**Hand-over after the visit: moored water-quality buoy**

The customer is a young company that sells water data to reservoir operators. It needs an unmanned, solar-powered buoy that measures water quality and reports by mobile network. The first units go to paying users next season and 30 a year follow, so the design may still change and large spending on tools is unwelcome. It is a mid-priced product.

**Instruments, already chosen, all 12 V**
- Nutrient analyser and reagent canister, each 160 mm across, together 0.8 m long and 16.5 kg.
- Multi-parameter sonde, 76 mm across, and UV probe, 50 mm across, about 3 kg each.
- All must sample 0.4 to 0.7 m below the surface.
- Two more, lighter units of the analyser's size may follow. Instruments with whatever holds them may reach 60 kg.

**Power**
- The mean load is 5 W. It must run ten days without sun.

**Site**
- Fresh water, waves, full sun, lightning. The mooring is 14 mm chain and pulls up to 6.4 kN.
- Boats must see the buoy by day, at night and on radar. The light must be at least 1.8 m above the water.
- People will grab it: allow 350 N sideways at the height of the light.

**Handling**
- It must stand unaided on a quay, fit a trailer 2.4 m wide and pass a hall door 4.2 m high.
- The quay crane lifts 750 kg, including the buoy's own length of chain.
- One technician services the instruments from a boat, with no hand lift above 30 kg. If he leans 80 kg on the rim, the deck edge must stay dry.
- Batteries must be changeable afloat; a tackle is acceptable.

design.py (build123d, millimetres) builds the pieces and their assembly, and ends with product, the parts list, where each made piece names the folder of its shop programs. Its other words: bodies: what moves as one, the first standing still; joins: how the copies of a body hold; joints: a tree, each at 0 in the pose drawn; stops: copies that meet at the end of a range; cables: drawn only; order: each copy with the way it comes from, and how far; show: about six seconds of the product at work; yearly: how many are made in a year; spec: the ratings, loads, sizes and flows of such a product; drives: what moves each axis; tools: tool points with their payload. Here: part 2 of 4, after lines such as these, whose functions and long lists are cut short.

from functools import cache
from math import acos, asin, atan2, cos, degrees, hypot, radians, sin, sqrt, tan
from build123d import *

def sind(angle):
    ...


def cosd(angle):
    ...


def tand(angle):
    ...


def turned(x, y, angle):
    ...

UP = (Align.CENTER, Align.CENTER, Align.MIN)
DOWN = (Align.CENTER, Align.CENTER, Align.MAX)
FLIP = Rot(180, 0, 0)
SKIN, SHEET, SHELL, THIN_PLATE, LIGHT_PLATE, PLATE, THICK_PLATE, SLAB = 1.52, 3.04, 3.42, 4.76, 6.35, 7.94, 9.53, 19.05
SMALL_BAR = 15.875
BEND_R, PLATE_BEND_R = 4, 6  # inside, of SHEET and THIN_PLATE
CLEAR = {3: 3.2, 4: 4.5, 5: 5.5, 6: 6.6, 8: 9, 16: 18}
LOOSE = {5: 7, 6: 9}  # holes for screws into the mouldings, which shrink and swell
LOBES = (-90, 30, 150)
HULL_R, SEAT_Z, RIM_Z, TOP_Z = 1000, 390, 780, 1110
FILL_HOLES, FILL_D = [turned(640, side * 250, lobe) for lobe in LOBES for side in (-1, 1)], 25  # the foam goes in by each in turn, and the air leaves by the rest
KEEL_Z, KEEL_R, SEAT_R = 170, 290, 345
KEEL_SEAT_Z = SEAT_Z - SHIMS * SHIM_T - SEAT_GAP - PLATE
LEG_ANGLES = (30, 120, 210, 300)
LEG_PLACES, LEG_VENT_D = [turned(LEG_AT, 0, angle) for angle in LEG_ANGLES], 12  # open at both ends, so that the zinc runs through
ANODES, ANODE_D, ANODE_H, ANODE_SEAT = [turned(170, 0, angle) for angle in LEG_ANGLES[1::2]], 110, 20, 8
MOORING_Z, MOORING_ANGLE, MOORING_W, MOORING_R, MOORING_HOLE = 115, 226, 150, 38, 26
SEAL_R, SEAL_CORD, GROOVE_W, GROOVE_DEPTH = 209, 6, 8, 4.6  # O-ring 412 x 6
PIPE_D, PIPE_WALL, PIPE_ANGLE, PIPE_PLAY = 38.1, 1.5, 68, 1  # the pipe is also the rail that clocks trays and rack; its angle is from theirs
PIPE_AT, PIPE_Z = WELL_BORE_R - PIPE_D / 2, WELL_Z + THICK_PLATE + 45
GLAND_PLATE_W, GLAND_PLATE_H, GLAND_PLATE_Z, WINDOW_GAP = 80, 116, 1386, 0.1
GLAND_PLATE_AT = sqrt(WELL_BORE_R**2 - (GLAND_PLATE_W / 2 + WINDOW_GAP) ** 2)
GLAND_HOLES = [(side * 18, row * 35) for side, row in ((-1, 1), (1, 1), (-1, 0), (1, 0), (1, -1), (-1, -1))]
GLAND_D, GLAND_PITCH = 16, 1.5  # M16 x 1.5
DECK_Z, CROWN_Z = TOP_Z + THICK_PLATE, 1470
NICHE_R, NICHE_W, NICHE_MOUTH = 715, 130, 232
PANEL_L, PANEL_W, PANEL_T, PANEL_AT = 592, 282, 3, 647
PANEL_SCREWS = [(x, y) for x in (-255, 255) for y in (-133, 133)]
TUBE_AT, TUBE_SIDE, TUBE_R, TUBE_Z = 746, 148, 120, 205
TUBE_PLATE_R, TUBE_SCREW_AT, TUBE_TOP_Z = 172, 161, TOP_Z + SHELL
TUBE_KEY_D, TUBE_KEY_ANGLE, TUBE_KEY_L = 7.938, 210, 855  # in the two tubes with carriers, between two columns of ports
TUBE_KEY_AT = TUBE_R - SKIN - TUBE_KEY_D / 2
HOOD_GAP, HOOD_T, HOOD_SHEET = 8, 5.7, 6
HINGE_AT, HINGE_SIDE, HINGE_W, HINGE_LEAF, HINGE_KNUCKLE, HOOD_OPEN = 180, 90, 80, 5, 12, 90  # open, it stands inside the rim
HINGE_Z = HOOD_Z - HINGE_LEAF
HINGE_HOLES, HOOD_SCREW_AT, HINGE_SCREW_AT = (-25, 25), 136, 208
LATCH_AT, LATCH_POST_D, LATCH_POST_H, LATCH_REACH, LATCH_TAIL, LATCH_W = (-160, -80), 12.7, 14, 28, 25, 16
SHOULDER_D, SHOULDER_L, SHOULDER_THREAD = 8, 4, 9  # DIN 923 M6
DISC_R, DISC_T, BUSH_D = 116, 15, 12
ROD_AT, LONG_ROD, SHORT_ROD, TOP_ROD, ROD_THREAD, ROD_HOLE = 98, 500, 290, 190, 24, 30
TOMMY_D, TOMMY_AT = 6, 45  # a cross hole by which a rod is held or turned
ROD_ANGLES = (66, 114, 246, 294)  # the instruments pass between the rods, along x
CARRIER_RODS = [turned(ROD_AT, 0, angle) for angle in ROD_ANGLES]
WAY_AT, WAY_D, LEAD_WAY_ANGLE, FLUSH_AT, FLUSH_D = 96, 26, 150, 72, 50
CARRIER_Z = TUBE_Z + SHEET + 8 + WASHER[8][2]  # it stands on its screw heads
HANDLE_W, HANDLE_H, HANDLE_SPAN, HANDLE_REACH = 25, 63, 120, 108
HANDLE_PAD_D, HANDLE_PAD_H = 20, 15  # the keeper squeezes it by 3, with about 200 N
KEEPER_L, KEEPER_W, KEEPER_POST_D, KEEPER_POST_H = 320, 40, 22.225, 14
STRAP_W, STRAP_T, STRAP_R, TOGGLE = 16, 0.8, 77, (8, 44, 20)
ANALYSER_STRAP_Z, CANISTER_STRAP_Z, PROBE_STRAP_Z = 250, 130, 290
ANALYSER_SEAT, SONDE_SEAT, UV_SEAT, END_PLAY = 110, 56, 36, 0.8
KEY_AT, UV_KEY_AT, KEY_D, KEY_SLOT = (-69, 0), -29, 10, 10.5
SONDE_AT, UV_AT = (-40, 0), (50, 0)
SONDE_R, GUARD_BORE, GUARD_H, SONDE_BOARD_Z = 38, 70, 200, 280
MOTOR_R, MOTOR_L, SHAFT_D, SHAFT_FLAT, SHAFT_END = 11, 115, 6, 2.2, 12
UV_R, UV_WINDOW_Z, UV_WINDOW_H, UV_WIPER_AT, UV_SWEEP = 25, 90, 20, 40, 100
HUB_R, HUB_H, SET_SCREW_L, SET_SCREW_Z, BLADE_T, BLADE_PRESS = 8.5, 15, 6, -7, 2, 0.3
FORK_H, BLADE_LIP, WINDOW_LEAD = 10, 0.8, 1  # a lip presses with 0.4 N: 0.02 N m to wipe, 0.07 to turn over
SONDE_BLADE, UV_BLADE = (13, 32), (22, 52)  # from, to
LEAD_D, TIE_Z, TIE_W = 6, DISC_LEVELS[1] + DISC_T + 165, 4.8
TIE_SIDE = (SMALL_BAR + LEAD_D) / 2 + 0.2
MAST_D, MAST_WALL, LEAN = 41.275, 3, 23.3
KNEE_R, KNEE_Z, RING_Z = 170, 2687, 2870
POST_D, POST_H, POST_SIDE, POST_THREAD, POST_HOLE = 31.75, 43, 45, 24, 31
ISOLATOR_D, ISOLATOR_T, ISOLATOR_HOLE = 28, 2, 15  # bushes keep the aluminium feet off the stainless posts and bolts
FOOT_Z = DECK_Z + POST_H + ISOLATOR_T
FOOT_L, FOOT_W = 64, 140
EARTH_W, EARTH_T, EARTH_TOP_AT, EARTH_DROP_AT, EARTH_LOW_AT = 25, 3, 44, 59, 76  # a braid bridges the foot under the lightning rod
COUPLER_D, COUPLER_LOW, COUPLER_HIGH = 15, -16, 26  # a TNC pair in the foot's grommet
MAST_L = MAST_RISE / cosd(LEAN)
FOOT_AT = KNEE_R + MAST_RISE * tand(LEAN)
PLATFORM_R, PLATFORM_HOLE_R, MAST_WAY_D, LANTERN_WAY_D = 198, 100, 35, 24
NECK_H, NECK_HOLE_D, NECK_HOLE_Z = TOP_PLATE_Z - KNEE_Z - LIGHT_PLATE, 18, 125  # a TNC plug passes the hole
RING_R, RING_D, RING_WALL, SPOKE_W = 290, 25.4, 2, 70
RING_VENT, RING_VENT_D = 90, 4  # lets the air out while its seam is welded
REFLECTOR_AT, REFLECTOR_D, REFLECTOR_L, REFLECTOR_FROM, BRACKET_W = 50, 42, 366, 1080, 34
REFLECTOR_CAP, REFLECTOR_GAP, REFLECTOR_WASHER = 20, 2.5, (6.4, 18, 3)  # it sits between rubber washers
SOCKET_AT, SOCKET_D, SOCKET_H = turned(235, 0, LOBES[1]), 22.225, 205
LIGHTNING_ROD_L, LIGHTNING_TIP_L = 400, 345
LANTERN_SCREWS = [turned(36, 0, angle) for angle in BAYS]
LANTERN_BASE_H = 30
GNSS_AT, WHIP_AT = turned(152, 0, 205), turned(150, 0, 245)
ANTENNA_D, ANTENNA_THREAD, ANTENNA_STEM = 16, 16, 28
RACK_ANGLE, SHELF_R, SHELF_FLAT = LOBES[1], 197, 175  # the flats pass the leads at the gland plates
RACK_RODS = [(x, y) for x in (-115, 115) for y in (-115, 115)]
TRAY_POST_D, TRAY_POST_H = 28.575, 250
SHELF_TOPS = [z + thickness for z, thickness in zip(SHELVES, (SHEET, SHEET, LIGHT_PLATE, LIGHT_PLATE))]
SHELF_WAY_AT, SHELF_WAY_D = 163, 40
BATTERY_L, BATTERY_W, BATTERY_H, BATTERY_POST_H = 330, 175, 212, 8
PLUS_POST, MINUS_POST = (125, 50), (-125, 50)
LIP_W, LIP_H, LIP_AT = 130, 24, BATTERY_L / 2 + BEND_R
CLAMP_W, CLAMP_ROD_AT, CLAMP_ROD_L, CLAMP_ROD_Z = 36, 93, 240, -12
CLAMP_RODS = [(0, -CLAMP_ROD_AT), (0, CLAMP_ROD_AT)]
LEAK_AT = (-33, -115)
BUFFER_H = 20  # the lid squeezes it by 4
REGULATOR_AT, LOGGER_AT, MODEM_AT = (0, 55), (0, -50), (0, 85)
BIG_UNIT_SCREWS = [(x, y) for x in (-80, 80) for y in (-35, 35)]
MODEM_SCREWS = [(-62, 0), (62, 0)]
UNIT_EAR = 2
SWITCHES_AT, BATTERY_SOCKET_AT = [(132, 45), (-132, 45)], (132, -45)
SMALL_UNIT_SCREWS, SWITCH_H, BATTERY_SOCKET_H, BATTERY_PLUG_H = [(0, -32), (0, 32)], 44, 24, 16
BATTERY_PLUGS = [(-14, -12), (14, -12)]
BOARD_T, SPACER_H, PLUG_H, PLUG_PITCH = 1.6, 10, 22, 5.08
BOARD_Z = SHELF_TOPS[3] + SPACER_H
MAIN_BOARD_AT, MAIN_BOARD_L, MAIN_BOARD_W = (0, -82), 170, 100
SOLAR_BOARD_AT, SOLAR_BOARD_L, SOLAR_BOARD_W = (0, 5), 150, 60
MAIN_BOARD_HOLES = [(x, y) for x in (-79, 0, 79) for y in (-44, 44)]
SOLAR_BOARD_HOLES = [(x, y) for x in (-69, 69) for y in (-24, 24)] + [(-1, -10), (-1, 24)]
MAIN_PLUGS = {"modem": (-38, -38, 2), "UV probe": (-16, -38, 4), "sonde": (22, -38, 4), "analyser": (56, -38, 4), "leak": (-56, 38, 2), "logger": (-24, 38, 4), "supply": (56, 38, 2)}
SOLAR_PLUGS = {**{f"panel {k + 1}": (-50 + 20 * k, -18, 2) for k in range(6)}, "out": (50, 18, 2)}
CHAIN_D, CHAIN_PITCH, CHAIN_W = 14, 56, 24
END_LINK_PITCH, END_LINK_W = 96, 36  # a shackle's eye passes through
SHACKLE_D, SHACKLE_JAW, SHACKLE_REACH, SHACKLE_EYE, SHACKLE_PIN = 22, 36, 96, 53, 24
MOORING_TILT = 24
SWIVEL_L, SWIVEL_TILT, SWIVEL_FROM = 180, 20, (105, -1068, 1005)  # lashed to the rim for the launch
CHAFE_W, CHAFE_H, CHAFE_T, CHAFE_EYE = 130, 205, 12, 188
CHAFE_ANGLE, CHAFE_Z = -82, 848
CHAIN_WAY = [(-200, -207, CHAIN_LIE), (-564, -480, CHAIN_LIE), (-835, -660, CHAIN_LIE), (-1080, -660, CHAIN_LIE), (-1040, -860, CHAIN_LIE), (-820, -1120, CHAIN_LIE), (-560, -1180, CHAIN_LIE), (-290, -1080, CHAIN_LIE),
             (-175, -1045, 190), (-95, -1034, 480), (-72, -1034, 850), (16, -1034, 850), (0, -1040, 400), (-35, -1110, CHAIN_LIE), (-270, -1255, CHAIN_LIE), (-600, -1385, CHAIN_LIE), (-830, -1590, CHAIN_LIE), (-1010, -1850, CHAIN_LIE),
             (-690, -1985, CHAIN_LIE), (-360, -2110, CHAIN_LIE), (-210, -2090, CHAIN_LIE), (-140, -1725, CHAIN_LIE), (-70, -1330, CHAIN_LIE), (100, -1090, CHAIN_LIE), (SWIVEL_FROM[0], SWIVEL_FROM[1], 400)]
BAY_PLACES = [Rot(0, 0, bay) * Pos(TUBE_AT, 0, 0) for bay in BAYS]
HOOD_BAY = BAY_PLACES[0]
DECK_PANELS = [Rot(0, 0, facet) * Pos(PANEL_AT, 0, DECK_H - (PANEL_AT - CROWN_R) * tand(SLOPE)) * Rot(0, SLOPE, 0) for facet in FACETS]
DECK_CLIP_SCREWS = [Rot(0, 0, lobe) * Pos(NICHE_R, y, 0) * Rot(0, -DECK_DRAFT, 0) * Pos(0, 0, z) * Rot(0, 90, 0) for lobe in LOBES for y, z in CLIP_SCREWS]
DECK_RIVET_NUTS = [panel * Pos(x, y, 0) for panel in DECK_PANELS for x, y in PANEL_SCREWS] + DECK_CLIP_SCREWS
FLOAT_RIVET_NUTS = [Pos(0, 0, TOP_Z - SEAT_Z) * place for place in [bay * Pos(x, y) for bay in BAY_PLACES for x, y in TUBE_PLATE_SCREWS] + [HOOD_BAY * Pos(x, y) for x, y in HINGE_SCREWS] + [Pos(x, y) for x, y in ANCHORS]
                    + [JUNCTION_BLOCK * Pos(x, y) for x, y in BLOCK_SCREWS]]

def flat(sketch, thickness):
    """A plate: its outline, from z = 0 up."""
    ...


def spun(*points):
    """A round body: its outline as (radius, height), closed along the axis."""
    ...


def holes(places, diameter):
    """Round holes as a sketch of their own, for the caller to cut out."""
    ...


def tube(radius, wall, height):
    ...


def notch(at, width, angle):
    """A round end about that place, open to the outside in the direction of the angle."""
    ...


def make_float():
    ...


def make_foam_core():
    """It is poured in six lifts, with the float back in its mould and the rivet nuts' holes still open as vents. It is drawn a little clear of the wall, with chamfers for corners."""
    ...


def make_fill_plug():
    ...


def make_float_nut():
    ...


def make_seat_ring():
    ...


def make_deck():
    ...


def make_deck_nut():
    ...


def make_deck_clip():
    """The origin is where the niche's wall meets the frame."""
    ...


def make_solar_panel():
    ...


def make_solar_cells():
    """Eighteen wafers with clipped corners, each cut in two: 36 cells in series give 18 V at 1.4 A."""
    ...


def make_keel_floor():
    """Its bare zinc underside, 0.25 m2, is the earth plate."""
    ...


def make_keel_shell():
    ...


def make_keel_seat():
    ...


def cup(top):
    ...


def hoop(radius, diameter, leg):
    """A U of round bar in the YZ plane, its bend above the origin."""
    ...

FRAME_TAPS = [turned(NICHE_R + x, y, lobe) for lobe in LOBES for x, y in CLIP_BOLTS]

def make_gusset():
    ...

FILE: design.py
def make_hinge_base():
    """The fixed half, with the pin and the stop that the open leaf lies on."""
    low = TOP_Z - HINGE_Z
    with BuildPart() as part:
        with Locations((0, 0, low)):
            Box(HINGE_SCREW_AT - HINGE_AT + 16, HINGE_W, HINGE_LEAF, align=(Align.MIN, Align.CENTER, Align.MIN))
        with BuildSketch(Plane.XZ):
            near, far = (turned(-reach, HINGE_LEAF, -HOOD_OPEN) for reach in (9, 20))
            Polygon((near[0], low), (far[0] + 3, low), (far[0] + 3, far[1]), far, near, align=None)
        extrude(amount=HINGE_W / 2, both=True)
        Cylinder(HINGE_KNUCKLE / 2, HINGE_W, rotation=(90, 0, 0))
        Cylinder(HINGE_KNUCKLE / 2 + 0.3, HINGE_W - 24.2, rotation=(90, 0, 0), mode=Mode.SUBTRACT)
        Cylinder(2.5, HINGE_W, rotation=(90, 0, 0))
        with Locations(*[(HINGE_SCREW_AT - HINGE_AT, y, low) for y in HINGE_HOLES]):
            Cylinder(LOOSE[6] / 2, HINGE_LEAF, align=UP, mode=Mode.SUBTRACT)
    return part.part


def make_latch_post():
    return tube(LATCH_POST_D / 2, LATCH_POST_D / 2 - 3, LATCH_POST_H)


def latch_outline():
    with BuildSketch() as sketch:
        with Locations(((LATCH_REACH - LATCH_TAIL) / 2, 0)):
            SlotOverall(LATCH_REACH + LATCH_TAIL, LATCH_W)
        Circle(SHOULDER_D / 2 + 0.15, mode=Mode.SUBTRACT)
    return sketch.sketch


def make_latch():
    return flat(latch_outline(), SHELL)


def make_latch_screw():
    """Its shoulder seats on the post, so turning the latch doesn't loosen it."""
    with BuildPart() as part:
        add(spun((3, -SHOULDER_THREAD), (3, 0), (SHOULDER_D / 2, 0), (SHOULDER_D / 2, SHOULDER_L), (6.5, SHOULDER_L), (6.5, SHOULDER_L + 3.1)))
        with Locations((0, 0, SHOULDER_L + 3.1)):
            Box(14, 1.6, 3, mode=Mode.SUBTRACT)
    return part.part


# ---------------------------------------------------------------- carriers and instruments


def disc_outline(seats, ways):
    """Each seat is open to the rim, so that its instrument slides out sideways; a narrow one behind it takes the instrument's key."""
    with BuildSketch() as sketch:
        Circle(DISC_R)
        for at, width, angle in [*seats, (turned(TUBE_KEY_AT, 0, TUBE_KEY_ANGLE), KEY_SLOT, TUBE_KEY_ANGLE)]:
            add(notch(at, width, angle), mode=Mode.SUBTRACT)
        add(holes(CARRIER_RODS, BUSH_D + 0.2), mode=Mode.SUBTRACT)
        add(ways, mode=Mode.SUBTRACT)
    return sketch.sketch


LEAD_WAY = turned(WAY_AT, 0, LEAD_WAY_ANGLE)


def make_analyser_disc():
    return flat(disc_outline([((0, 0), ANALYSER_SEAT, 0), (KEY_AT, KEY_SLOT, 0)], holes([(0, -WAY_AT), (0, WAY_AT), LEAD_WAY], WAY_D)), DISC_T)


def make_probe_disc():
    seats = [(SONDE_AT, SONDE_SEAT, 180), (UV_AT, UV_SEAT, 0), ((UV_AT[0] + UV_KEY_AT, 0), KEY_SLOT, 0)]
    return flat(disc_outline(seats, holes([(0, -FLUSH_AT), (0, FLUSH_AT)], FLUSH_D)), DISC_T)


def make_analyser_strap():
    """Its eyes stay on the two rods behind; the toggle in front draws analyser or canister back into its seats."""
    touch = ROD_ANGLES[1] - degrees(acos((STRAP_R + STRAP_T / 2) / ROD_AT))
    with BuildPart() as part:
        with BuildSketch():
            Circle(STRAP_R + STRAP_T)
            Circle(STRAP_R, mode=Mode.SUBTRACT)
            Polygon((0, 0), turned(ROD_AT, 0, touch), (0, 2 * ROD_AT), (2 * ROD_AT, 0), align=None, mode=Mode.INTERSECT)
            with Locations(Rot(0, 0, touch) * Pos(STRAP_R, 0)):
                Rectangle(STRAP_T, ROD_AT * sind(ROD_ANGLES[1] - touch), align=Align.MIN)
            with Locations(CARRIER_RODS[1]):
                Circle(SMALL_BAR / 2 + STRAP_T)
                Circle(SMALL_BAR / 2, mode=Mode.SUBTRACT)
            mirror(about=Plane.XZ)
        extrude(amount=STRAP_W / 2, both=True)
        with Locations((STRAP_R + STRAP_T / 2, 0, 0)):
            Box(*TOGGLE, align=(Align.MIN, Align.CENTER, Align.CENTER))
    return part.part


def make_probe_strap():
    """One band round sonde and UV probe draws both into their seats."""
    lean = degrees(asin((SONDE_R - UV_R) / (UV_AT[0] - SONDE_AT[0])))
    with BuildPart() as part:
        with BuildSketch():
            for grown, mode in ((STRAP_T, Mode.ADD), (0, Mode.SUBTRACT)):
                rounds = [(SONDE_AT[0], SONDE_R + grown), (UV_AT[0], UV_R + grown)]
                side = [(x + r * sind(lean), r * cosd(lean)) for x, r in rounds]
                Polygon(*[(x, -y) for x, y in side], *side[::-1], align=None, mode=mode)
                for x, r in rounds:
                    with Locations((x, 0)):
                        Circle(r, mode=mode)
        extrude(amount=STRAP_W / 2, both=True)
        with Locations(Pos(*SONDE_AT) * Rot(0, 0, lean - 90) * Pos(SONDE_R + STRAP_T / 2, 45, 0)):
            Box(*TOGGLE, align=(Align.MIN, Align.CENTER, Align.CENTER))
    return part.part


def rod_hole():
    return spun((4, 0), (4, ROD_THREAD), (3.4, ROD_THREAD), (3.4, ROD_HOLE))


def spacer_rod(length):
    """A bar tapped M8 at both ends."""
    with BuildPart() as part:
        Cylinder(SMALL_BAR / 2, length, align=UP)
        with Locations(Pos(0, 0, 0), Pos(0, 0, length) * FLIP):
            add(rod_hole(), mode=Mode.SUBTRACT)
        with Locations((0, 0, TOMMY_AT)):
            Cylinder(TOMMY_D / 2, 2 * SMALL_BAR, rotation=(0, 90, 0), mode=Mode.SUBTRACT)
    return part.part


def make_long_rod():
    return spacer_rod(LONG_ROD)


def make_short_rod():
    return spacer_rod(SHORT_ROD)


def make_top_rod():
    return spacer_rod(TOP_ROD)


def make_handle():
    """A strap bent to a hat, its feet on z = 0."""
    inner, outer, height = HANDLE_SPAN / 2, HANDLE_SPAN / 2 + THIN_PLATE, HANDLE_H - THIN_PLATE
    half = [(HANDLE_REACH, 0), (HANDLE_REACH, THIN_PLATE), (outer, THIN_PLATE), (outer, HANDLE_H), (0, HANDLE_H), (0, height), (inner, height), (inner, 0)]
    with BuildPart() as part:
        with BuildSketch(Plane.XZ) as section:
            Polygon(*half, align=None)
            for corner, more in (((outer, THIN_PLATE), 0), ((inner, height), 0), ((inner, 0), THIN_PLATE), ((outer, HANDLE_H), THIN_PLATE)):
                fillet(section.vertices().sort_by_distance(corner)[0], PLATE_BEND_R + more)
            mirror(about=Plane.YZ)
        extrude(amount=HANDLE_W / 2, both=True)
        extrude(holes([(-ROD_AT, 0), (ROD_AT, 0)], CLEAR[8]), amount=THIN_PLATE, mode=Mode.SUBTRACT)
    return part.part


def make_handle_pad():
    return spun((HANDLE_PAD_D / 2 - 2, -HANDLE_PAD_H), (HANDLE_PAD_D / 2, 0))


def make_cable_tie():
    """Round a rod at the origin and the lead beside it, so that a pull on the slack doesn't reach the instrument's plug."""
    with BuildPart() as part:
        with BuildSketch():
            for grown, mode in ((1.2, Mode.ADD), (0, Mode.SUBTRACT)):
                Circle(SMALL_BAR / 2 + grown, mode=mode)
                with Locations((0, TIE_SIDE / 2)):
                    SlotCenterToCenter(TIE_SIDE, LEAD_D + 0.4 + 2 * grown, rotation=90, mode=mode)
        extrude(amount=TIE_W / 2, both=True)
    return part.part


NIPPLE_AT, ANALYSER_STEP, CANISTER_STEP = 70, 400, 90


def make_analyser():
    """Wet-chemistry analyser: inlet filter below, hose nipples and socket on its shoulder."""
    seat, top = ANALYSER_SEAT / 2 - 0.5, LONG_ROD - END_PLAY
    with BuildPart() as part:
        add(spun((20, -DISC_T), (20, -7), (seat, -7), (seat, 0), (80, 0), (80, 30), (STRAP_R, 30), (STRAP_R, ANALYSER_STEP - 30), (80, ANALYSER_STEP - 30), (80, ANALYSER_STEP), (60, ANALYSER_STEP), (60, top), (seat, top), (seat, top + 7)))
        with Locations((0, 0, ANALYSER_STEP)):
            with PolarLocations(NIPPLE_AT, 3, 90, 270):
                Cylinder(7, 20, align=UP)
        with Locations(KEY_AT):
            Cylinder(KEY_D / 2, 7, align=DOWN)
    return part.part


def make_reagent_canister():
    """Holds the reagent and waste bags."""
    seat, top = ANALYSER_SEAT / 2 - 0.5, SHORT_ROD - END_PLAY
    with BuildPart() as part:
        add(spun((seat, -7), (seat, 0), (60, 0), (60, CANISTER_STEP), (80, CANISTER_STEP), (80, CANISTER_STRAP_Z - STRAP_W), (STRAP_R, CANISTER_STRAP_Z - STRAP_W),
                 (STRAP_R, CANISTER_STRAP_Z + STRAP_W), (80, CANISTER_STRAP_Z + STRAP_W), (80, top), (seat, top), (seat, top + 7)))
        with Locations((0, NIPPLE_AT, CANISTER_STEP), (0, -NIPPLE_AT, CANISTER_STEP)):
            Cylinder(7, 20, align=DOWN)
        with Locations((*KEY_AT, top)):
            Cylinder(KEY_D / 2, 7, align=UP)
    return part.part


def make_sonde():
    """Six probes hang from its bulkhead, round the wiper's socket; the wiper parks between two of them."""
    seat, top = SONDE_SEAT / 2 - 0.5, LONG_ROD - END_PLAY
    with BuildPart() as part:
        add(spun((GUARD_BORE / 2, GUARD_H - 15), (GUARD_BORE / 2, GUARD_H), (SONDE_R, GUARD_H), (SONDE_R, top), (seat, top), (seat, top + 45), (9, top + 45), (9, top + 70)))
        with Locations((0, 0, GUARD_H - 15)):
            Cylinder(6, 18, align=UP, mode=Mode.SUBTRACT)
            Cylinder(2.5, SONDE_BOARD_Z - GUARD_H + 15, align=UP, mode=Mode.SUBTRACT)  # the wiper's lead goes up to its board
            with PolarLocations(23, 6, 30):
                Cylinder(9, MOTOR_L, align=DOWN)
    return part.part


def make_sonde_guard():
    with BuildPart() as part:
        add(spun((SONDE_SEAT / 2 - 0.5, -10), (SONDE_SEAT / 2 - 0.5, 0), (SONDE_R, 0), (SONDE_R, GUARD_H)))
        with Locations((0, 0, 6)):
            Cylinder(GUARD_BORE / 2, GUARD_H, align=UP, mode=Mode.SUBTRACT)
        with Locations((0, 0, GUARD_H / 2)):
            with PolarLocations(SONDE_R - 2, 6, 30):
                Box(12, 22, GUARD_H - 50, mode=Mode.SUBTRACT)
    return part.part


def wiper_motor():
    """A sealed gear motor, its shaft downward."""
    with BuildPart() as part:
        Cylinder(MOTOR_R, MOTOR_L, align=UP)
        Cylinder(SHAFT_D / 2 + 0.05, 20, align=UP, mode=Mode.SUBTRACT)
    return part.part


def make_sonde_wiper_motor():
    with BuildPart() as part:
        add(wiper_motor())
        with Locations((0, 0, MOTOR_L)):  # wet-mate plug
            Cylinder(6, 15, align=UP)
    return part.part


def make_wiper_shaft():
    """The motor's output, with a flat for the wiper's set screw."""
    with BuildPart() as part:
        add(spun((SHAFT_D / 2, -SHAFT_END), (SHAFT_D / 2, 19.8)))
        with Locations((-SHAFT_FLAT, 0, 0)):
            Box(SHAFT_D, SHAFT_D, SHAFT_END, align=(Align.MAX, Align.CENTER, Align.MAX), mode=Mode.SUBTRACT)
    return part.part


def wiper_blade(span, depth):
    """A rubber strip, thick in the fork; its thin lips are drawn a little into the faces that they wipe."""
    with BuildPart() as part:
        with Locations((span[0], 0, BLADE_PRESS)):
            Box(span[1] - span[0], BLADE_LIP, depth + BLADE_PRESS, align=(Align.MIN, Align.CENTER, Align.MAX))
        with Locations((span[0], 0, -HUB_H)):
            Box(span[1] - span[0], BLADE_T, FORK_H, align=(Align.MIN, Align.CENTER, Align.MIN))
    return part.part


def wiper_arm(span):
    """A hub with a fork that holds the blade."""
    with BuildPart() as part:
        add(spun((HUB_R, -HUB_H), (HUB_R, -0.5)))
        with Locations((0, 0, -HUB_H)):
            Box(span[1] - 2, BLADE_T + 3, FORK_H, align=(Align.MIN, Align.CENTER, Align.MIN))
        add(wiper_blade(span, HUB_H), mode=Mode.SUBTRACT)
        Cylinder(SHAFT_D / 2 + 0.02, SHAFT_END, align=DOWN, mode=Mode.SUBTRACT)
        with Locations((0, 0, SET_SCREW_Z)):
            Cylinder(1.5, HUB_R, rotation=(0, -90, 0), align=UP, mode=Mode.SUBTRACT)
    return part.part


def make_sonde_wiper_arm():
    return wiper_arm(SONDE_BLADE)


def make_sonde_blade():
    return wiper_blade(SONDE_BLADE, HUB_H)


def make_uv_probe():
    """Light crosses the open window from the lamp below to the detector above."""
    seat, top = UV_SEAT / 2 - 0.5, LONG_ROD - END_PLAY
    with BuildPart() as part:
        add(spun((seat, -10), (seat, 0), (UV_R, 0), (UV_R, top), (seat, top), (seat, top + 30), (8, top + 30), (8, top + 55)))
        with Locations((-13, 0, UV_WINDOW_Z)):
            Box(2 * UV_R, 3 * UV_R, UV_WINDOW_H, align=(Align.MIN, Align.CENTER, Align.MIN), mode=Mode.SUBTRACT)
        chamfer(part.edges(Select.NEW).filter_by(GeomType.CIRCLE), WINDOW_LEAD)  # the blade's lips ride in over these
        with Locations((UV_KEY_AT, 0, 0)):  # a lug and pin that keep the window facing outward
            Box(16, 14, 8, align=UP)
            Cylinder(KEY_D / 2, 7, align=DOWN)
    return part.part


def make_uv_wiper_motor():
    """The motor with its split collar, which grips the probe; the screw across the split is left off."""
    with BuildPart() as part:
        add(wiper_motor())
        with BuildSketch(Plane.XY.offset(40)):
            with Locations((0, -UV_WIPER_AT)):
                Circle(UV_R + 6)
                Rectangle(14, UV_R + 16, align=(Align.CENTER, Align.MAX))
                Circle(UV_R, mode=Mode.SUBTRACT)
                Rectangle(2, UV_R + 16, align=(Align.CENTER, Align.MAX), mode=Mode.SUBTRACT)
        extrude(amount=30)
    return part.part


def make_uv_wiper_arm():
    return wiper_arm(UV_BLADE)


def make_uv_blade():
    return wiper_blade(UV_BLADE, UV_WINDOW_H + BLADE_PRESS)


# ---------------------------------------------------------------- mast


def mast_foot_outline():
    with BuildSketch() as sketch:
        RectangleRounded(FOOT_L, FOOT_W, 14)
        with Locations((EARTH_TOP_AT / 2, 0)):
            SlotCenterToCenter(EARTH_TOP_AT, EARTH_W)
        Circle(MAST_WAY_D / 2, mode=Mode.SUBTRACT)
        add(holes([(0, -POST_SIDE), (0, POST_SIDE)], ISOLATOR_HOLE), mode=Mode.SUBTRACT)
    return sketch.sketch


def make_mast_foot():
    with BuildPart() as part:
        extrude(mast_foot_outline(), amount=THICK_PLATE)
        extrude(holes([(EARTH_TOP_AT, 0)], 8), amount=THICK_PLATE, mode=Mode.SUBTRACT)
    return part.part


def make_isolating_bush():
    """One from each side of the foot, bedded in sealant."""
    with BuildPart() as part:
        add(spun((ISOLATOR_HOLE / 2 - 0.15, -4.5), (ISOLATOR_HOLE / 2 - 0.15, 0), (ISOLATOR_D / 2, 0), (ISOLATOR_D / 2, ISOLATOR_T)))
        Cylinder(6.3, 10, mode=Mode.SUBTRACT)
    return part.part


def make_earth_strap():
    """From the top of the foot down to the frame; its ends go on with jointing paste and are painted over. The origin is on the frame, under the leg."""
    top, low, outside = FOOT_Z + THICK_PLATE - DECK_Z, EARTH_LOW_AT + EARTH_W / 2, EARTH_DROP_AT + EARTH_T
    with BuildPart() as part:
        with BuildSketch(Plane.XZ) as section:
            Polygon((EARTH_TOP_AT - 10, top), (EARTH_DROP_AT, top), (EARTH_DROP_AT, 0), (low, 0), (low, EARTH_T), (outside, EARTH_T), (outside, top + EARTH_T), (EARTH_TOP_AT - 10, top + EARTH_T), align=None)
            for corner, more in (((EARTH_DROP_AT, top), 0), ((outside, EARTH_T), 0), ((EARTH_DROP_AT, 0), EARTH_T), ((outside, top + EARTH_T), EARTH_T)):
                fillet(section.vertices().sort_by_distance(corner)[0], 2 + more)
        extrude(amount=EARTH_W / 2, both=True)
        extrude(holes([(EARTH_TOP_AT, 0), (EARTH_LOW_AT, 0)], CLEAR[8]), amount=top + EARTH_T, mode=Mode.SUBTRACT)
    return part.part


def make_foot_grommet():
    """Pushed into the foot from below: one hole grips the coupler, the other drains the leg."""
    with BuildPart() as part:
        add(spun((MAST_WAY_D / 2 + 2, -2), (MAST_WAY_D / 2 + 2, 0), (MAST_WAY_D / 2 + 0.3, 0), (MAST_WAY_D / 2 + 0.3, 6)))
        extrude(holes([(0, 0)], COUPLER_D - 0.6), amount=10, both=True, mode=Mode.SUBTRACT)
        extrude(holes([(12.5, 0)], 5), amount=10, both=True, mode=Mode.SUBTRACT)
    return part.part


def make_foot_coupler():
    """The mast's coax ends in the upper half; the lower is unscrewed by hand before the mast comes off. Both are drawn as one."""
    return spun((4, COUPLER_LOW), (COUPLER_D / 2, COUPLER_LOW + 4), (COUPLER_D / 2, 12), (5, 14), (4, COUPLER_HIGH))


def make_mast_leg():
    """Along z, both ends mitred to lie level."""
    with BuildPart() as part:
        with Locations((0, 0, -MAST_D)):
            add(tube(MAST_D / 2, MAST_WALL, MAST_L + 2 * MAST_D))
        for z, keep in ((0, Keep.TOP), (MAST_L, Keep.BOTTOM)):
            split(bisect_by=Plane((0, 0, z), z_dir=(sind(LEAN), 0, cosd(LEAN))), keep=keep)
    return part.part


def platform_outline():
    with BuildSketch() as sketch:
        Circle(PLATFORM_R)
        Circle(PLATFORM_HOLE_R, mode=Mode.SUBTRACT)
        add(holes([turned(KNEE_R, 0, lobe) for lobe in LOBES], MAST_WAY_D), mode=Mode.SUBTRACT)
    return sketch.sketch


def make_platform():
    return flat(platform_outline(), LIGHT_PLATE)


def make_mast_neck():
    with BuildPart() as part:
        add(tube(MAST_D / 2, MAST_WALL, NECK_H))
        with Locations((0, 0, NECK_HOLE_Z)):  # a cable enters here
            Cylinder(NECK_HOLE_D / 2, MAST_D, rotation=(0, -90, 0), align=UP, mode=Mode.SUBTRACT)
    return part.part


def make_neck_grommet():
    """Slit, to go on behind the plug; drawn as it sits in the neck's round wall; the origin is on the neck's axis."""
    with BuildPart() as part:
        with Locations((0, 0, -NECK_HOLE_D)):
            add(tube(MAST_D / 2 + 2, MAST_WALL + 4, 2 * NECK_HOLE_D))
            add(tube(MAST_D / 2, MAST_WALL, 2 * NECK_HOLE_D), mode=Mode.SUBTRACT)
        Cylinder(NECK_HOLE_D / 2 + 0.8, MAST_D, rotation=(0, -90, 0), align=UP, mode=Mode.INTERSECT)
        with Locations((MAST_WALL + 2 - MAST_D / 2, 0, 0)):
            Cylinder(NECK_HOLE_D / 2, MAST_WALL + 3, rotation=(0, -90, 0), align=UP)
        Cylinder(2.6, MAST_D, rotation=(0, -90, 0), align=UP, mode=Mode.SUBTRACT)
    return part.part


def top_plate_outline():
    with BuildSketch() as sketch:
        Circle(PLATFORM_R)
        with PolarLocations(0, 3, LOBES[0]):
            Rectangle(RING_R, SPOKE_W, align=(Align.MIN, Align.CENTER))
        fillet([v for v in sketch.vertices() if abs(hypot(v.X, v.Y) - PLATFORM_R) < 1 and v.X < PLATFORM_R - 1], 20)
        Circle(RING_R - RING_D / 2 - 0.05, mode=Mode.INTERSECT)
        add(holes([(0, 0)], LANTERN_WAY_D), mode=Mode.SUBTRACT)
        add(holes(LANTERN_SCREWS, CLEAR[6]), mode=Mode.SUBTRACT)
        add(holes([GNSS_AT, WHIP_AT], ANTENNA_D + 0.5), mode=Mode.SUBTRACT)
    return sketch.sketch


def make_top_plate():
    return flat(top_plate_outline(), LIGHT_PLATE)


def make_ring():
    with BuildPart() as part:
        with BuildSketch(Plane.XZ):
            with Locations((RING_R, 0)):
                Circle(RING_D / 2)
                Circle(RING_D / 2 - RING_WALL, mode=Mode.SUBTRACT)
        revolve(axis=Axis.Z)
        with Locations(Rot(0, 0, RING_VENT) * Pos(RING_R, 0, 0) * Rot(0, 180, 0)):
            Cylinder(RING_VENT_D / 2, RING_D, align=UP, mode=Mode.SUBTRACT)
    return part.part


def bracket_outline():
    """The origin is the mast leg's axis."""
    with BuildSketch() as sketch:
        with Locations((REFLECTOR_AT / 2, 0)):
            SlotCenterToCenter(REFLECTOR_AT, BRACKET_W)
        Circle(MAST_D / 2 + 0.05, mode=Mode.SUBTRACT)
        add(holes([(REFLECTOR_AT, 0)], CLEAR[6]), mode=Mode.SUBTRACT)
    return sketch.sketch


def make_reflector_bracket():
    return flat(bracket_outline(), LIGHT_PLATE)


def make_rod_socket():
    with BuildPart() as part:
        Cylinder(SOCKET_D / 2, SOCKET_H, align=UP)
        add(spun((5.1, SOCKET_H - POST_HOLE), (5.1, SOCKET_H - POST_THREAD), (6, SOCKET_H - POST_THREAD), (6, SOCKET_H)), mode=Mode.SUBTRACT)
    return part.part


def make_lightning_rod():
    return spun((6, -20), (6, 0), (7.5, 0), (7.5, LIGHTNING_ROD_L), (5, LIGHTNING_ROD_L), (5, LIGHTNING_ROD_L + 18))


def make_lightning_tip():
    with BuildPart() as part:
        add(spun((8, 0), (11, 10), (11, LIGHTNING_TIP_L / 2), (8, LIGHTNING_TIP_L - 25), (2, LIGHTNING_TIP_L)))
        Cylinder(5, 22, align=UP, mode=Mode.SUBTRACT)
    return part.part


def make_reflector_case():
    with BuildPart() as part:
        Cylinder(REFLECTOR_D / 2, REFLECTOR_L, align=UP)
        with Locations((0, 0, REFLECTOR_CAP)):
            Cylinder(REFLECTOR_D / 2 - 2, REFLECTOR_L - 2 * REFLECTOR_CAP, align=UP, mode=Mode.SUBTRACT)
        with Locations(Pos(0, 0, 0), Pos(0, 0, REFLECTOR_L) * FLIP):
            Cylinder(3, REFLECTOR_CAP, align=UP, mode=Mode.SUBTRACT)
    return part.part


def make_reflector_core():
    """A stack of corner reflectors."""
    length, width, corners = REFLECTOR_L - 2 * REFLECTOR_CAP, REFLECTOR_D - 4.4, 9
    with BuildPart() as part:
        with PolarLocations(0, 2, 45, 180):
            Box(width - 0.2, 1, length, align=UP)
        with Locations(*[(0, 0, k * (length - 1) / corners) for k in range(corners + 1)]):
            Cylinder(width / 2, 1, align=UP)
    return part.part


def make_lantern():
    """It lives on its own: switch below, battery in the base, LEDs round the stem, solar cell under the dome."""
    with BuildPart() as part:
        add(spun((8, -LIGHT_PLATE - 6), (8, 0), (57, 0), (57, LANTERN_BASE_H), (18, LANTERN_BASE_H), (18, LANTERN_BASE_H + 50), (50, LANTERN_BASE_H + 50), (50, LANTERN_BASE_H + 53)))
        extrude(holes(LANTERN_SCREWS, 6), amount=14, mode=Mode.SUBTRACT)
    return part.part


def make_lantern_lens():
    with BuildPart() as part:
        for radius, mode in ((57, Mode.ADD), (54, Mode.SUBTRACT)):
            with BuildSketch(Plane.XZ):
                Rectangle(radius, 52, align=Align.MIN)
                with Locations((0, 52)):
                    Ellipse(radius, radius - 20)
                split(bisect_by=Plane.YZ)
            revolve(axis=Axis.Z, mode=mode)
    return part.part


BULKHEAD = [(6, -ANTENNA_STEM), (6, -ANTENNA_THREAD), (ANTENNA_D / 2, -ANTENNA_THREAD), (ANTENNA_D / 2, 0)]


def make_gnss_antenna():
    return spun(*BULKHEAD, (17, 0), (17, 55), (9, 70), (9, 148), (5, 155))


def make_cellular_antenna():
    return spun(*BULKHEAD, (13, 0), (13, 45), (3, 65), (2.5, 195))


# ---------------------------------------------------------------- rack and electrics


def shelf_outline():
    with BuildSketch() as sketch:
        Circle(SHELF_R)
        with PolarLocations(SHELF_FLAT, 3):
            Rectangle(SHELF_R, 2 * SHELF_R, align=(Align.MIN, Align.CENTER), mode=Mode.SUBTRACT)
        add(holes(RACK_RODS, CLEAR[8]), mode=Mode.SUBTRACT)
        for side in (-1, 1):
            add(notch((0, side * SHELF_WAY_AT), SHELF_WAY_D, side * 90), mode=Mode.SUBTRACT)
        add(notch(turned(PIPE_AT, 0, PIPE_ANGLE), PIPE_D + 2 * PIPE_PLAY, PIPE_ANGLE), mode=Mode.SUBTRACT)
    return sketch.sketch


def battery_shelf_outline():
    """The flat part, up to the two lips' bends."""
    with BuildSketch() as sketch:
        add(shelf_outline())
        Rectangle(2 * (LIP_AT - BEND_R - 2), 2 * SHELF_R, mode=Mode.INTERSECT)
        Rectangle(2 * (LIP_AT - BEND_R), LIP_W)
        add(holes([LEAK_AT], CLEAR[8]), mode=Mode.SUBTRACT)
        add(holes(CLAMP_RODS, CLEAR[6]), mode=Mode.SUBTRACT)
    return sketch.sketch


def make_battery_shelf():
    with BuildPart() as part:
        extrude(battery_shelf_outline(), amount=SHEET)
        with BuildSketch(Plane.XZ):
            with Locations((LIP_AT - BEND_R, SHEET + BEND_R)):
                Circle(BEND_R + SHEET)
                Circle(BEND_R, mode=Mode.SUBTRACT)
                Rectangle(LIP_H, LIP_H, align=(Align.MIN, Align.MAX), mode=Mode.INTERSECT)
            with Locations((LIP_AT, SHEET + BEND_R)):
                Rectangle(SHEET, LIP_H - SHEET - BEND_R, align=Align.MIN)
            mirror(about=Plane.YZ)
        extrude(amount=LIP_W / 2, both=True)
    return part.part


def make_tray_post():
    """Tapped M8 below, with a cup on top for what stands on it."""
    with BuildPart() as part:
        Cylinder(TRAY_POST_D / 2, TRAY_POST_H, align=UP)
        add(cup(TRAY_POST_H), mode=Mode.SUBTRACT)
        add(rod_hole(), mode=Mode.SUBTRACT)
    return part.part


def moved(places, at):
    return [(x + at[0], y + at[1]) for x, y in places]


GEAR_TAPS = moved(BIG_UNIT_SCREWS, REGULATOR_AT) + moved(BIG_UNIT_SCREWS, LOGGER_AT)
BOARD_TAPS = moved(MAIN_BOARD_HOLES, MAIN_BOARD_AT) + moved(SOLAR_BOARD_HOLES, SOLAR_BOARD_AT)
TOP_TAPS = [place for at in (*SWITCHES_AT, BATTERY_SOCKET_AT) for place in moved(SMALL_UNIT_SCREWS, at)] + moved(MODEM_SCREWS, MODEM_AT)


def make_gear_shelf():
    with BuildPart() as part:
        extrude(shelf_outline(), amount=LIGHT_PLATE)
        extrude(holes(GEAR_TAPS, 4), amount=LIGHT_PLATE, mode=Mode.SUBTRACT)
    return part.part


def make_top_shelf():
    with BuildPart() as part:
        extrude(shelf_outline(), amount=LIGHT_PLATE)
        extrude(holes(BOARD_TAPS, 3), amount=LIGHT_PLATE, mode=Mode.SUBTRACT)
        extrude(holes(TOP_TAPS, 4), amount=LIGHT_PLATE, mode=Mode.SUBTRACT)
    return part.part


def make_battery_clamp():
    with BuildPart() as part:
        with BuildSketch():
            RectangleRounded(CLAMP_W, 2 * (CLAMP_ROD_AT + 12), 6)
            add(holes(CLAMP_RODS, CLEAR[6]), mode=Mode.SUBTRACT)
        extrude(amount=LIGHT_PLATE)
    return part.part


def make_battery():
    """The lanyard's bridle is tied to its two handles, and lifts the tray with it."""
    with BuildPart() as part:
        with BuildSketch():
            RectangleRounded(BATTERY_L, BATTERY_W, 8)
        extrude(amount=BATTERY_H)
        with Locations(*[(side * (BATTERY_L / 2 - 15), 0, BATTERY_H) for side in (-1, 1)]):
            Box(14, 110, 28, align=UP)
            Box(14, 90, 20, align=UP, mode=Mode.SUBTRACT)
        with Locations(*[(*post, BATTERY_H) for post in (PLUS_POST, MINUS_POST)]):
            Cylinder(10, BATTERY_POST_H, align=UP)
        with Locations(*[(*post, BATTERY_H + BATTERY_POST_H) for post in (PLUS_POST, MINUS_POST)]):
            Cylinder(4, 16, align=DOWN, mode=Mode.SUBTRACT)
    return part.part


def post_fitting(width, length, height):
    """A tongue for a battery post, with a block toward +y that takes the cable."""
    with BuildPart() as part:
        with BuildSketch():
            with Locations((0, 10)):
                SlotCenterToCenter(20, 18, rotation=90)
            Circle(4.2, mode=Mode.SUBTRACT)
        extrude(amount=4)
        with Locations((0, 40, 0)):
            Box(width, length, height, align=(Align.CENTER, Align.MAX, Align.MIN))
    return part.part


def make_battery_fuse():
    return post_fitting(26, 24, 20)


def make_post_cap():
    """Pushed over the screw on the plus post, which no switch makes dead."""
    with BuildPart() as part:
        add(spun((11, 0), (11, 8), (8, 11)))
        Cylinder(6.3, 8, align=UP, mode=Mode.SUBTRACT)
    return part.part


def make_battery_lug():
    return post_fitting(22, 20, 14)


def unit_case(length, width, height, screws):
    """A housing on a base plate with screw holes at its ends."""
    reach = max(x for x, y in screws)
    with BuildPart() as part:
        with BuildSketch():
            RectangleRounded(2 * reach + 14, width, 4)
            add(holes(screws, CLEAR[4]), mode=Mode.SUBTRACT)
        extrude(amount=UNIT_EAR)
        with BuildSketch():
            RectangleRounded(length, width, 4)
        extrude(amount=height)
    return part.part


TERMINAL_PITCH, TERMINAL_Z = 14, 12


def make_regulator():
    with BuildPart() as part:
        add(unit_case(140, 90, 45, BIG_UNIT_SCREWS))
        with Locations((0, 45, TERMINAL_Z)):
            Box(6 * TERMINAL_PITCH, 20, 16)
        with Locations((0, -5, 45)):  # cooling fins
            with GridLocations(12, 0, 11, 1):
                Box(7, 70, 16, mode=Mode.SUBTRACT)
    return part.part


def make_logger():
    with BuildPart() as part:
        add(unit_case(144, 90, 55, BIG_UNIT_SCREWS))
        with Locations((-45, -45, 40), (45, -45, 40)):
            Box(30, 16, 12)
    return part.part


def make_modem():
    with BuildPart() as part:
        add(unit_case(106, 64, 26, MODEM_SCREWS))
        with Locations((0, 0, 26)):
            with GridLocations(26, 0, 4, 1):
                Cylinder(5, 10, align=UP)
    return part.part


def small_unit(height):
    with BuildPart() as part:
        with BuildSketch():
            RectangleRounded(52, 78, 5)
            add(holes(SMALL_UNIT_SCREWS, CLEAR[4]), mode=Mode.SUBTRACT)
        extrude(amount=UNIT_EAR)
        Box(52, 50, height, align=UP)
    return part.part


def make_battery_socket():
    """The keyed plugs of both batteries are drawn with it."""
    with BuildPart() as part:
        add(small_unit(BATTERY_SOCKET_H))
        with Locations(*[(x, y, BATTERY_SOCKET_H) for x, y in BATTERY_PLUGS]):
            Box(8, 16, BATTERY_PLUG_H, align=UP)
    return part.part


def make_switch():
    with BuildPart() as part:
        add(small_unit(SWITCH_H))
        with Locations((0, 0, SWITCH_H)):
            Cylinder(4.05, 12, align=DOWN, mode=Mode.SUBTRACT)
    return part.part

def make_switch_knob():
    with BuildPart() as part:
        add(spun((4, -11.9), (4, 0.1), (20, 0.1), (20, 6)))
        with Locations((0, 0, 6)):
            Box(38, 10, 16, align=UP)
    return part.part


def make_leak_probe():
    """It answers to 40 mm of water, well below the battery."""
    return spun((2, -11), (2, -10), (4, -10), (4, 0), (6.5, 0), (6.5, 14))


def make_grommet(shelf):
    """A channel of rubber round a shelf's notch, open toward +y."""
    with BuildPart() as part:
        extrude(Pos(0, 0, -2) * notch((0, 0), SHELF_WAY_D + 8, 90), amount=shelf + 4)
        extrude(notch((0, 0), SHELF_WAY_D + 10, 90) - notch((0, 0), SHELF_WAY_D, 90), amount=shelf, mode=Mode.SUBTRACT)
        extrude(notch((0, 0), SHELF_WAY_D - 4, 90), amount=2 * shelf, both=True, mode=Mode.SUBTRACT)
        split(bisect_by=Plane.XZ.offset(SHELF_WAY_AT + 4 - SHELF_R))
    return part.part


def make_buffer():
    return spun((4, -18), (4, 0), (12.5, 0), (12.5, BUFFER_H))


def bare_board(length, width, screws):
    with BuildPart() as part:
        with BuildSketch():
            Rectangle(length, width)
            add(holes(screws, CLEAR[3]), mode=Mode.SUBTRACT)
        extrude(amount=BOARD_T)
    return part.part


def make_distribution_board():
    return bare_board(MAIN_BOARD_L, MAIN_BOARD_W, MAIN_BOARD_HOLES)


def make_combiner_board():
    return bare_board(SOLAR_BOARD_L, SOLAR_BOARD_W, SOLAR_BOARD_HOLES)


def make_board_spacer():
    with BuildPart() as part:
        with BuildSketch():
            RegularPolygon(2.75, 6, major_radius=False)
        extrude(amount=SPACER_H)
        Cylinder(1.5, 6, align=DOWN)
        with Locations((0, 0, SPACER_H)):
            Cylinder(1.5, 7, align=DOWN, mode=Mode.SUBTRACT)
    return part.part


def make_plug(ways):
    """A keyed 5.08 mm plug and its soldered upright header, drawn as one."""
    with BuildPart() as part:
        Box(ways * PLUG_PITCH + 2, 8.6, 12, align=UP)
        with Locations((0, 1.5, 12)):
            Box(ways * PLUG_PITCH, 12, PLUG_H - 12, align=UP)
    return part.part


# ---------------------------------------------------------------- mooring


def make_shackle():
    """A D shackle: the pin lies along y through the origin, the bow above it."""
    side = (SHACKLE_JAW + SHACKLE_D) / 2
    with BuildPart() as part:
        with Locations((0, 0, SHACKLE_REACH - SHACKLE_JAW / 2)):
            add(hoop(side, SHACKLE_D, SHACKLE_REACH - SHACKLE_JAW / 2))
        with Locations((0, side, 0), (0, -side, 0)):
            Cylinder(SHACKLE_EYE / 2, SHACKLE_D + 2, rotation=(90, 0, 0))
        Cylinder(SHACKLE_PIN / 2, 4 * side, rotation=(90, 0, 0), mode=Mode.SUBTRACT)
        Cylinder(SHACKLE_PIN / 2 + 0.4, 2 * side, rotation=(90, 0, 0), align=UP, mode=Mode.SUBTRACT)
    return part.part


SHACKLE_HALF = SHACKLE_JAW / 2 + SHACKLE_D + 1


def make_shackle_pin():
    with BuildPart() as part:
        add(spun((SHACKLE_PIN / 2, -2 * SHACKLE_HALF), (SHACKLE_PIN / 2, 0), (18, 0), (18, 5)))
        with Locations((0, 0, 12)):
            Cylinder(14, 10, rotation=(90, 0, 0))
            Cylinder(4, 10, rotation=(90, 0, 0), mode=Mode.SUBTRACT)  # for the seizing wire
    return part.part


def swivel_eye():
    """A forged eye round the y axis, with a neck toward +z."""
    with BuildPart() as part:
        Torus(SHACKLE_PIN / 2 + 0.2 + 10, 10, rotation=(90, 0, 0))
        with Locations((0, 0, 20)):
            Cylinder(9, 30, align=UP)
    return part.part


def make_swivel_body():
    with BuildPart() as part:
        add(swivel_eye())
        add(spun((12, 40), (26, 55), (26, 120), (20, 126)))
        add(spun((17.3, 84.8), (17.3, 105), (11.2, 105), (11.2, 126)), mode=Mode.SUBTRACT)
    return part.part


def make_swivel_stem():
    """Its head bears on the plain thrust face inside the body."""
    with BuildPart() as part:
        with Locations(Pos(0, 0, SWIVEL_L) * FLIP):
            add(swivel_eye())
        add(spun((17, 85), (17, 104.9), (11, 104.9), (11, 127), (16, 127), (10, 142)))
    return part.part


def make_chafe_pad():
    """It hangs on a cord between the shackle and the rim."""
    with BuildPart() as part:
        with BuildSketch():
            RectangleRounded(CHAFE_W, CHAFE_H, 8, align=(Align.CENTER, Align.MIN))
            add(holes([(0, CHAFE_EYE)], 8), mode=Mode.SUBTRACT)
        extrude(amount=CHAFE_T)
    return part.part


def rounded(points, radius):
    """A way through the points with its corners cut: the places and directions where each bend starts and ends."""
    points = [Vector(p) for p in points]
    way = [(0, points[0], (points[1] - points[0]).normalized())]
    for k, (a, b, c) in enumerate(zip(points, points[1:], points[2:]), 1):
        before, after = (b - a).normalized(), (c - b).normalized()
        room = min((b - a).length / (1 if k == 1 else 2), (c - b).length / (1 if k == len(points) - 2 else 2))
        cut = min(radius * tand(before.get_angle(after) / 2), room)
        way += [(k, b - before * cut, before), (k, b + after * cut, after)]
    way.append((len(points) - 1, points[-1], (points[-1] - points[-2]).normalized()))
    return [w for w, last in zip(way, [None] + way) if last is None or (w[1] - last[1]).length > 0.5]


MOORING_PLACE = Pos(0, 0, MOORING_Z) * Rot(0, 0, MOORING_ANGLE)
MOORING_SHACKLE = MOORING_PLACE * Rot(0, 90 + MOORING_TILT, 0)
END_SHACKLE = Pos(*SWIVEL_FROM) * Rot(0, 180, 0)
SWIVEL = Pos(*SWIVEL_FROM) * Rot(0, -90 - SWIVEL_TILT, 0)
RIDING_SHACKLE = SWIVEL * Pos(0, 0, SWIVEL_L) * Rot(0, 0, 90)
CHAFE_PAD = Rot(0, 0, CHAFE_ANGLE) * Pos(HULL_R, 0, CHAFE_Z) * Rot(0, 90, 0) * Rot(0, 0, 90)


def chain_link(pitch, width):
    with BuildPart() as link:
        with BuildSketch(Plane.XZ):
            SlotCenterToCenter(pitch - width, width + 2 * CHAIN_D, rotation=90)
            SlotCenterToCenter(pitch - width, width, rotation=90, mode=Mode.SUBTRACT)
        extrude(amount=CHAIN_D / 2, both=True)
        chamfer([edge for face in link.faces().filter_by(Axis.Y) for edge in face.edges()], 0.29 * CHAIN_D)
    return link.part.solid()


def make_tail_chain():
    """Its links are drawn as one piece, and of eight-sided wire."""
    ends = [[(shackle * Pos(0, 0, SHACKLE_REACH - 0.4 + k * END_LINK_PITCH)).position for k in (0, 1)] for shackle in (MOORING_SHACKLE, END_SHACKLE)]
    way = rounded([ends[0][1], *CHAIN_WAY, ends[1][1]], 90)
    line = Wire([Edge.make_spline([a[1], b[1]], [a[2], b[2]]) for a, b in zip(way, way[1:])])
    count = 2 * round(line.length / CHAIN_PITCH / 2) + 1
    joints = [ends[0][0], *(line @ (k / count) for k in range(count + 1)), ends[1][0]]
    common, end = chain_link(CHAIN_PITCH, CHAIN_W), chain_link(END_LINK_PITCH, END_LINK_W)
    links, across = [], MOORING_SHACKLE.y_axis.direction
    for k, (a, b) in enumerate(zip(joints, joints[1:])):
        along = (b - a).normalized()
        across = END_SHACKLE.y_axis.direction if k > count else Vector(0, 0, 1).cross(along) if abs(along.Z) < 0.5 else across - along * across.dot(along)
        link, roll = (common, 45) if 0 < k <= count else (end, 0)
        links.append(Plane((a + b) / 2, x_dir=across, z_dir=along) * Rot(0, 0, 90 * (k % 2 == 0) + roll) * link)
    return Compound(links)


# ---------------------------------------------------------------- standard parts


def hexagon(flats, height):
    with BuildPart() as part:
        with BuildSketch():
            RegularPolygon(flats / 2, 6, major_radius=False)
        extrude(amount=height)
    return part.part


def make_hex_bolt(d, length):
    flats, height = {8: (13, 5.3), 12: (18, 7.5)}[d]
    with BuildPart() as part:
        add(hexagon(flats, height))
        Cylinder(d / 2, length, align=DOWN)
    return part.part


def make_cap_screw(d, length):
    head, key = {3: (5.5, 2.5), 4: (7, 3), 5: (8.5, 4), 6: (10, 5), 8: (13, 6)}[d]
    with BuildPart() as part:
        add(spun((d / 2, -length), (d / 2, 0), (head / 2, 0), (head / 2, 0.9 * d), (head / 2 - 0.1 * d, d)))
        with Locations((0, 0, 0.45 * d)):
            add(hexagon(key, d), mode=Mode.SUBTRACT)
    return part.part


def make_flange_bolt(length):
    """DIN 6921 M6."""
    with BuildPart() as part:
        add(hexagon(10, 6.6))
        add(spun((3, -length), (3, 0), (7.1, 0), (7.1, 1.1), (4.9, 2.2)))
    return part.part


def make_button_screw():
    """ISO 7380-2 M5 x 20, with a flange."""
    with BuildPart() as part:
        add(spun((2.5, -20), (2.5, 0), (5.9, 0), (5.9, 1), (4.4, 1), (2.4, 2.75)))
        with Locations((0, 0, 0.7)):
            add(hexagon(3, 3), mode=Mode.SUBTRACT)
    return part.part


def make_thin_nut(d):
    flats, height = {8: (13, 4), 16: (24, 8)}[d]
    with BuildPart() as part:
        add(hexagon(flats, height))
        Cylinder(d / 2, height, align=UP, mode=Mode.SUBTRACT)
    return part.part


def make_washer(bore, outside, thickness):
    return tube(outside / 2, (outside - bore) / 2, thickness)


def make_lock_nut():
    with BuildPart() as part:
        add(hexagon(10, 5.2))
        add(spun((4.7, 5.2), (4, 7)))
        Cylinder(3, 7, align=UP, mode=Mode.SUBTRACT)
    return part.part


def make_keel_nut():
    """ISO 7040 M16."""
    with BuildPart() as part:
        add(hexagon(24, 14.9))
        add(spun((11.5, 14.9), (10.5, 19)))
        Cylinder(8, 19, align=UP, mode=Mode.SUBTRACT)
    return part.part


def make_stud(d, length):
    return spun((d / 2, -length), (d / 2, 0))


def make_hood_foot():
    return spun((5, -HOOD_GAP), (6, 0))


def make_o_ring():
    with BuildPart() as part:
        Torus(SEAL_R, SEAL_CORD / 2)
    return part.part


def make_gland():
    with BuildPart() as part:
        add(hexagon(19, 3.5))
        add(spun((8, -8), (8, 0), (7.6, 0), (7.6, 5.5), (10.6, 5.5), (10.6, 19), (7.6, 25)))
        Cylinder(3.5, 60, mode=Mode.SUBTRACT)
    return part.part


def make_blanking_plug():
    with BuildPart() as part:
        add(hexagon(19, 5))
        Cylinder(GLAND_D / 2, 8, align=DOWN)
    return part.part


def make_vent():
    with BuildPart() as part:
        add(hexagon(22, 6))
        add(spun((GLAND_D / 2, -10), (GLAND_D / 2, 0), (7, 0), (7, 9), (14, 9), (14, 16), (10, 20)))
    return part.part


# ---------------------------------------------------------------- places of the copies


def on(base, places, z=0):
    return [base * Pos(x, y, z) for x, y in places]


HERE = Pos(0, 0, 0)
LOBE_PLACES = [Rot(0, 0, lobe) for lobe in LOBES]
LEGS = on(HERE, LEG_PLACES)
ANODE_PLACES = [place * FLIP for place in on(HERE, ANODES, KEEL_Z)]
GLAND_PLATES = [lobe * Pos(GLAND_PLATE_AT, 0, GLAND_PLATE_Z) * Rot(0, 90, 0) * Rot(0, 0, 90) for lobe in LOBE_PLACES]
GLAND_PLACES = [on(plate, GLAND_HOLES, THICK_PLATE) for plate in GLAND_PLATES]
COAX_LEGS = (0, 2)  # the leg under the lightning rod carries no lead
SPARE_HOLES = GLAND_PLACES[1][2:] + GLAND_PLACES[2][3:]
POSTS = [lobe * Pos(FOOT_AT, side * POST_SIDE, 0) for lobe in LOBE_PLACES for side in (-1, 1)]
TUBES = [bay * Pos(0, side * TUBE_SIDE, TUBE_Z) * Rot(0, 0, 180) for bay in BAY_PLACES for side in (-1, 1)]
PANELS = [Pos(0, 0, DECK_Z) * panel for panel in DECK_PANELS]
HINGES = [HOOD_BAY * Pos(HINGE_AT, side * HINGE_SIDE, HINGE_Z) for side in (-1, 1)]
LATCH = HOOD_BAY * Pos(*LATCH_AT, TUBE_TOP_Z + LATCH_POST_H)
KEEPER = HOOD_BAY * Pos(0, 0, TUBE_TOP_Z + KEEPER_POST_H)
EARTH = LOBE_PLACES[1] * Pos(FOOT_AT, 0, DECK_Z)
CARRIERS = [HOOD_BAY * Pos(0, side * TUBE_SIDE, CARRIER_Z) for side in (-1, 1)]
HANDLE_RODS, PLAIN_RODS = CARRIER_RODS[::2], CARRIER_RODS[1::2]
SONDE, UV_PROBE = (CARRIERS[1] * Pos(*at, DISC_T) for at in (SONDE_AT, UV_AT))
SONDE_WIPER, UV_WIPER = SONDE * Pos(0, 0, GUARD_H - 15 - MOTOR_L), UV_PROBE * Pos(0, UV_WIPER_AT, UV_WINDOW_Z + UV_WINDOW_H)
TIES = [CARRIERS[carrier] * Rot(0, 0, ROD_ANGLES[rod]) * Pos(ROD_AT, 0, TIE_Z) for carrier, rod in ((0, 1), (1, 1), (1, 3))]
MAST_LEGS = [lobe * Pos(FOOT_AT, 0, FOOT_Z + THICK_PLATE) * Rot(0, -LEAN, 0) for lobe in LOBE_PLACES]
REFLECTORS = [leg * Pos(REFLECTOR_AT, 0, REFLECTOR_FROM) for leg in MAST_LEGS]
REFLECTOR_ENDS = [place * end for place in REFLECTORS for end in (FLIP, Pos(0, 0, REFLECTOR_L))]
RACK = Rot(0, 0, RACK_ANGLE)
LEVELS = [RACK * Pos(0, 0, z) for z in SHELF_TOPS]
TRAYS, GEAR_LEVEL, TOP_LEVEL = LEVELS[:2], LEVELS[2], LEVELS[3]
NOTCHES = [RACK * Rot(0, 0, angle) for angle in (180, 0)]  # for signals and for power; +y points into the notch
BATTERY_TOP = BATTERY_H + BATTERY_POST_H
SWITCHES = on(TOP_LEVEL, SWITCHES_AT)
BATTERY_SOCKET = TOP_LEVEL * Pos(*BATTERY_SOCKET_AT)
PLUGS = {name: (RACK * Pos(board[0] + x, board[1] + y, BOARD_Z + BOARD_T), ways) for board, plugs in ((MAIN_BOARD_AT, MAIN_PLUGS), (SOLAR_BOARD_AT, SOLAR_PLUGS)) for name, (x, y, ways) in plugs.items()}
CARRIER_STUD, RACK_STUD = 55, 40

if __name__ == "__main__":
    short_bolt, long_bolt, button_screw = make_flange_bolt(12), make_flange_bolt(30), make_button_screw()
    gusset, long_rod, wiper_shaft, shackle = make_gusset(), make_long_rod(), make_wiper_shaft(), make_shackle()

    def each(piece, places):
        return [place * piece for place in places]

    assembly = Compound(children=[
        Pos(0, 0, SEAT_Z) * make_float(),  # Float
        Pos(0, 0, SEAT_Z) * make_foam_core(),  # Foam core
        *each(make_fill_plug(), on(HERE, FILL_HOLES, TOP_Z)),  # Fill plug
        *each(make_float_nut(), [Pos(0, 0, SEAT_Z) * place for place in FLOAT_RIVET_NUTS]),  # Float rivet nut
        Pos(0, 0, DECK_Z) * make_deck(),  # Deck
        *each(make_deck_nut(), [Pos(0, 0, DECK_Z) * place for place in DECK_RIVET_NUTS]),  # Deck rivet nut
        *each(make_deck_clip(), [lobe * Pos(NICHE_R, 0, DECK_Z) for lobe in LOBE_PLACES]),  # Deck clip
        *each(short_bolt, on(HERE, FRAME_TAPS, DECK_Z + THIN_PLATE)),  # Clip bolt
        *each(button_screw, [Pos(0, 0, DECK_Z) * place * Pos(0, 0, THIN_PLATE) for place in DECK_CLIP_SCREWS]),  # Clip screw
        *each(make_solar_panel(), PANELS),  # Solar panel
        *each(make_solar_cells(), [place * Pos(0, 0, PANEL_T) for place in PANELS]),  # Solar cells
        *each(button_screw, [screw for place in PANELS for screw in on(place, PANEL_SCREWS, PANEL_T)]),  # Panel screw

        Pos(0, 0, KEEL_Z) * make_keel_floor(),  # Keel floor
        Pos(0, 0, KEEL_Z) * Rot(0, 0, LEG_ANGLES[1]) * make_keel_shell(),  # Keel shell
        Pos(0, 0, KEEL_SEAT_Z) * make_keel_seat(),  # Keel seat
        Pos(0, 0, KEEL_SEAT_Z + PLATE) * make_seat_ring(),  # Seat ring
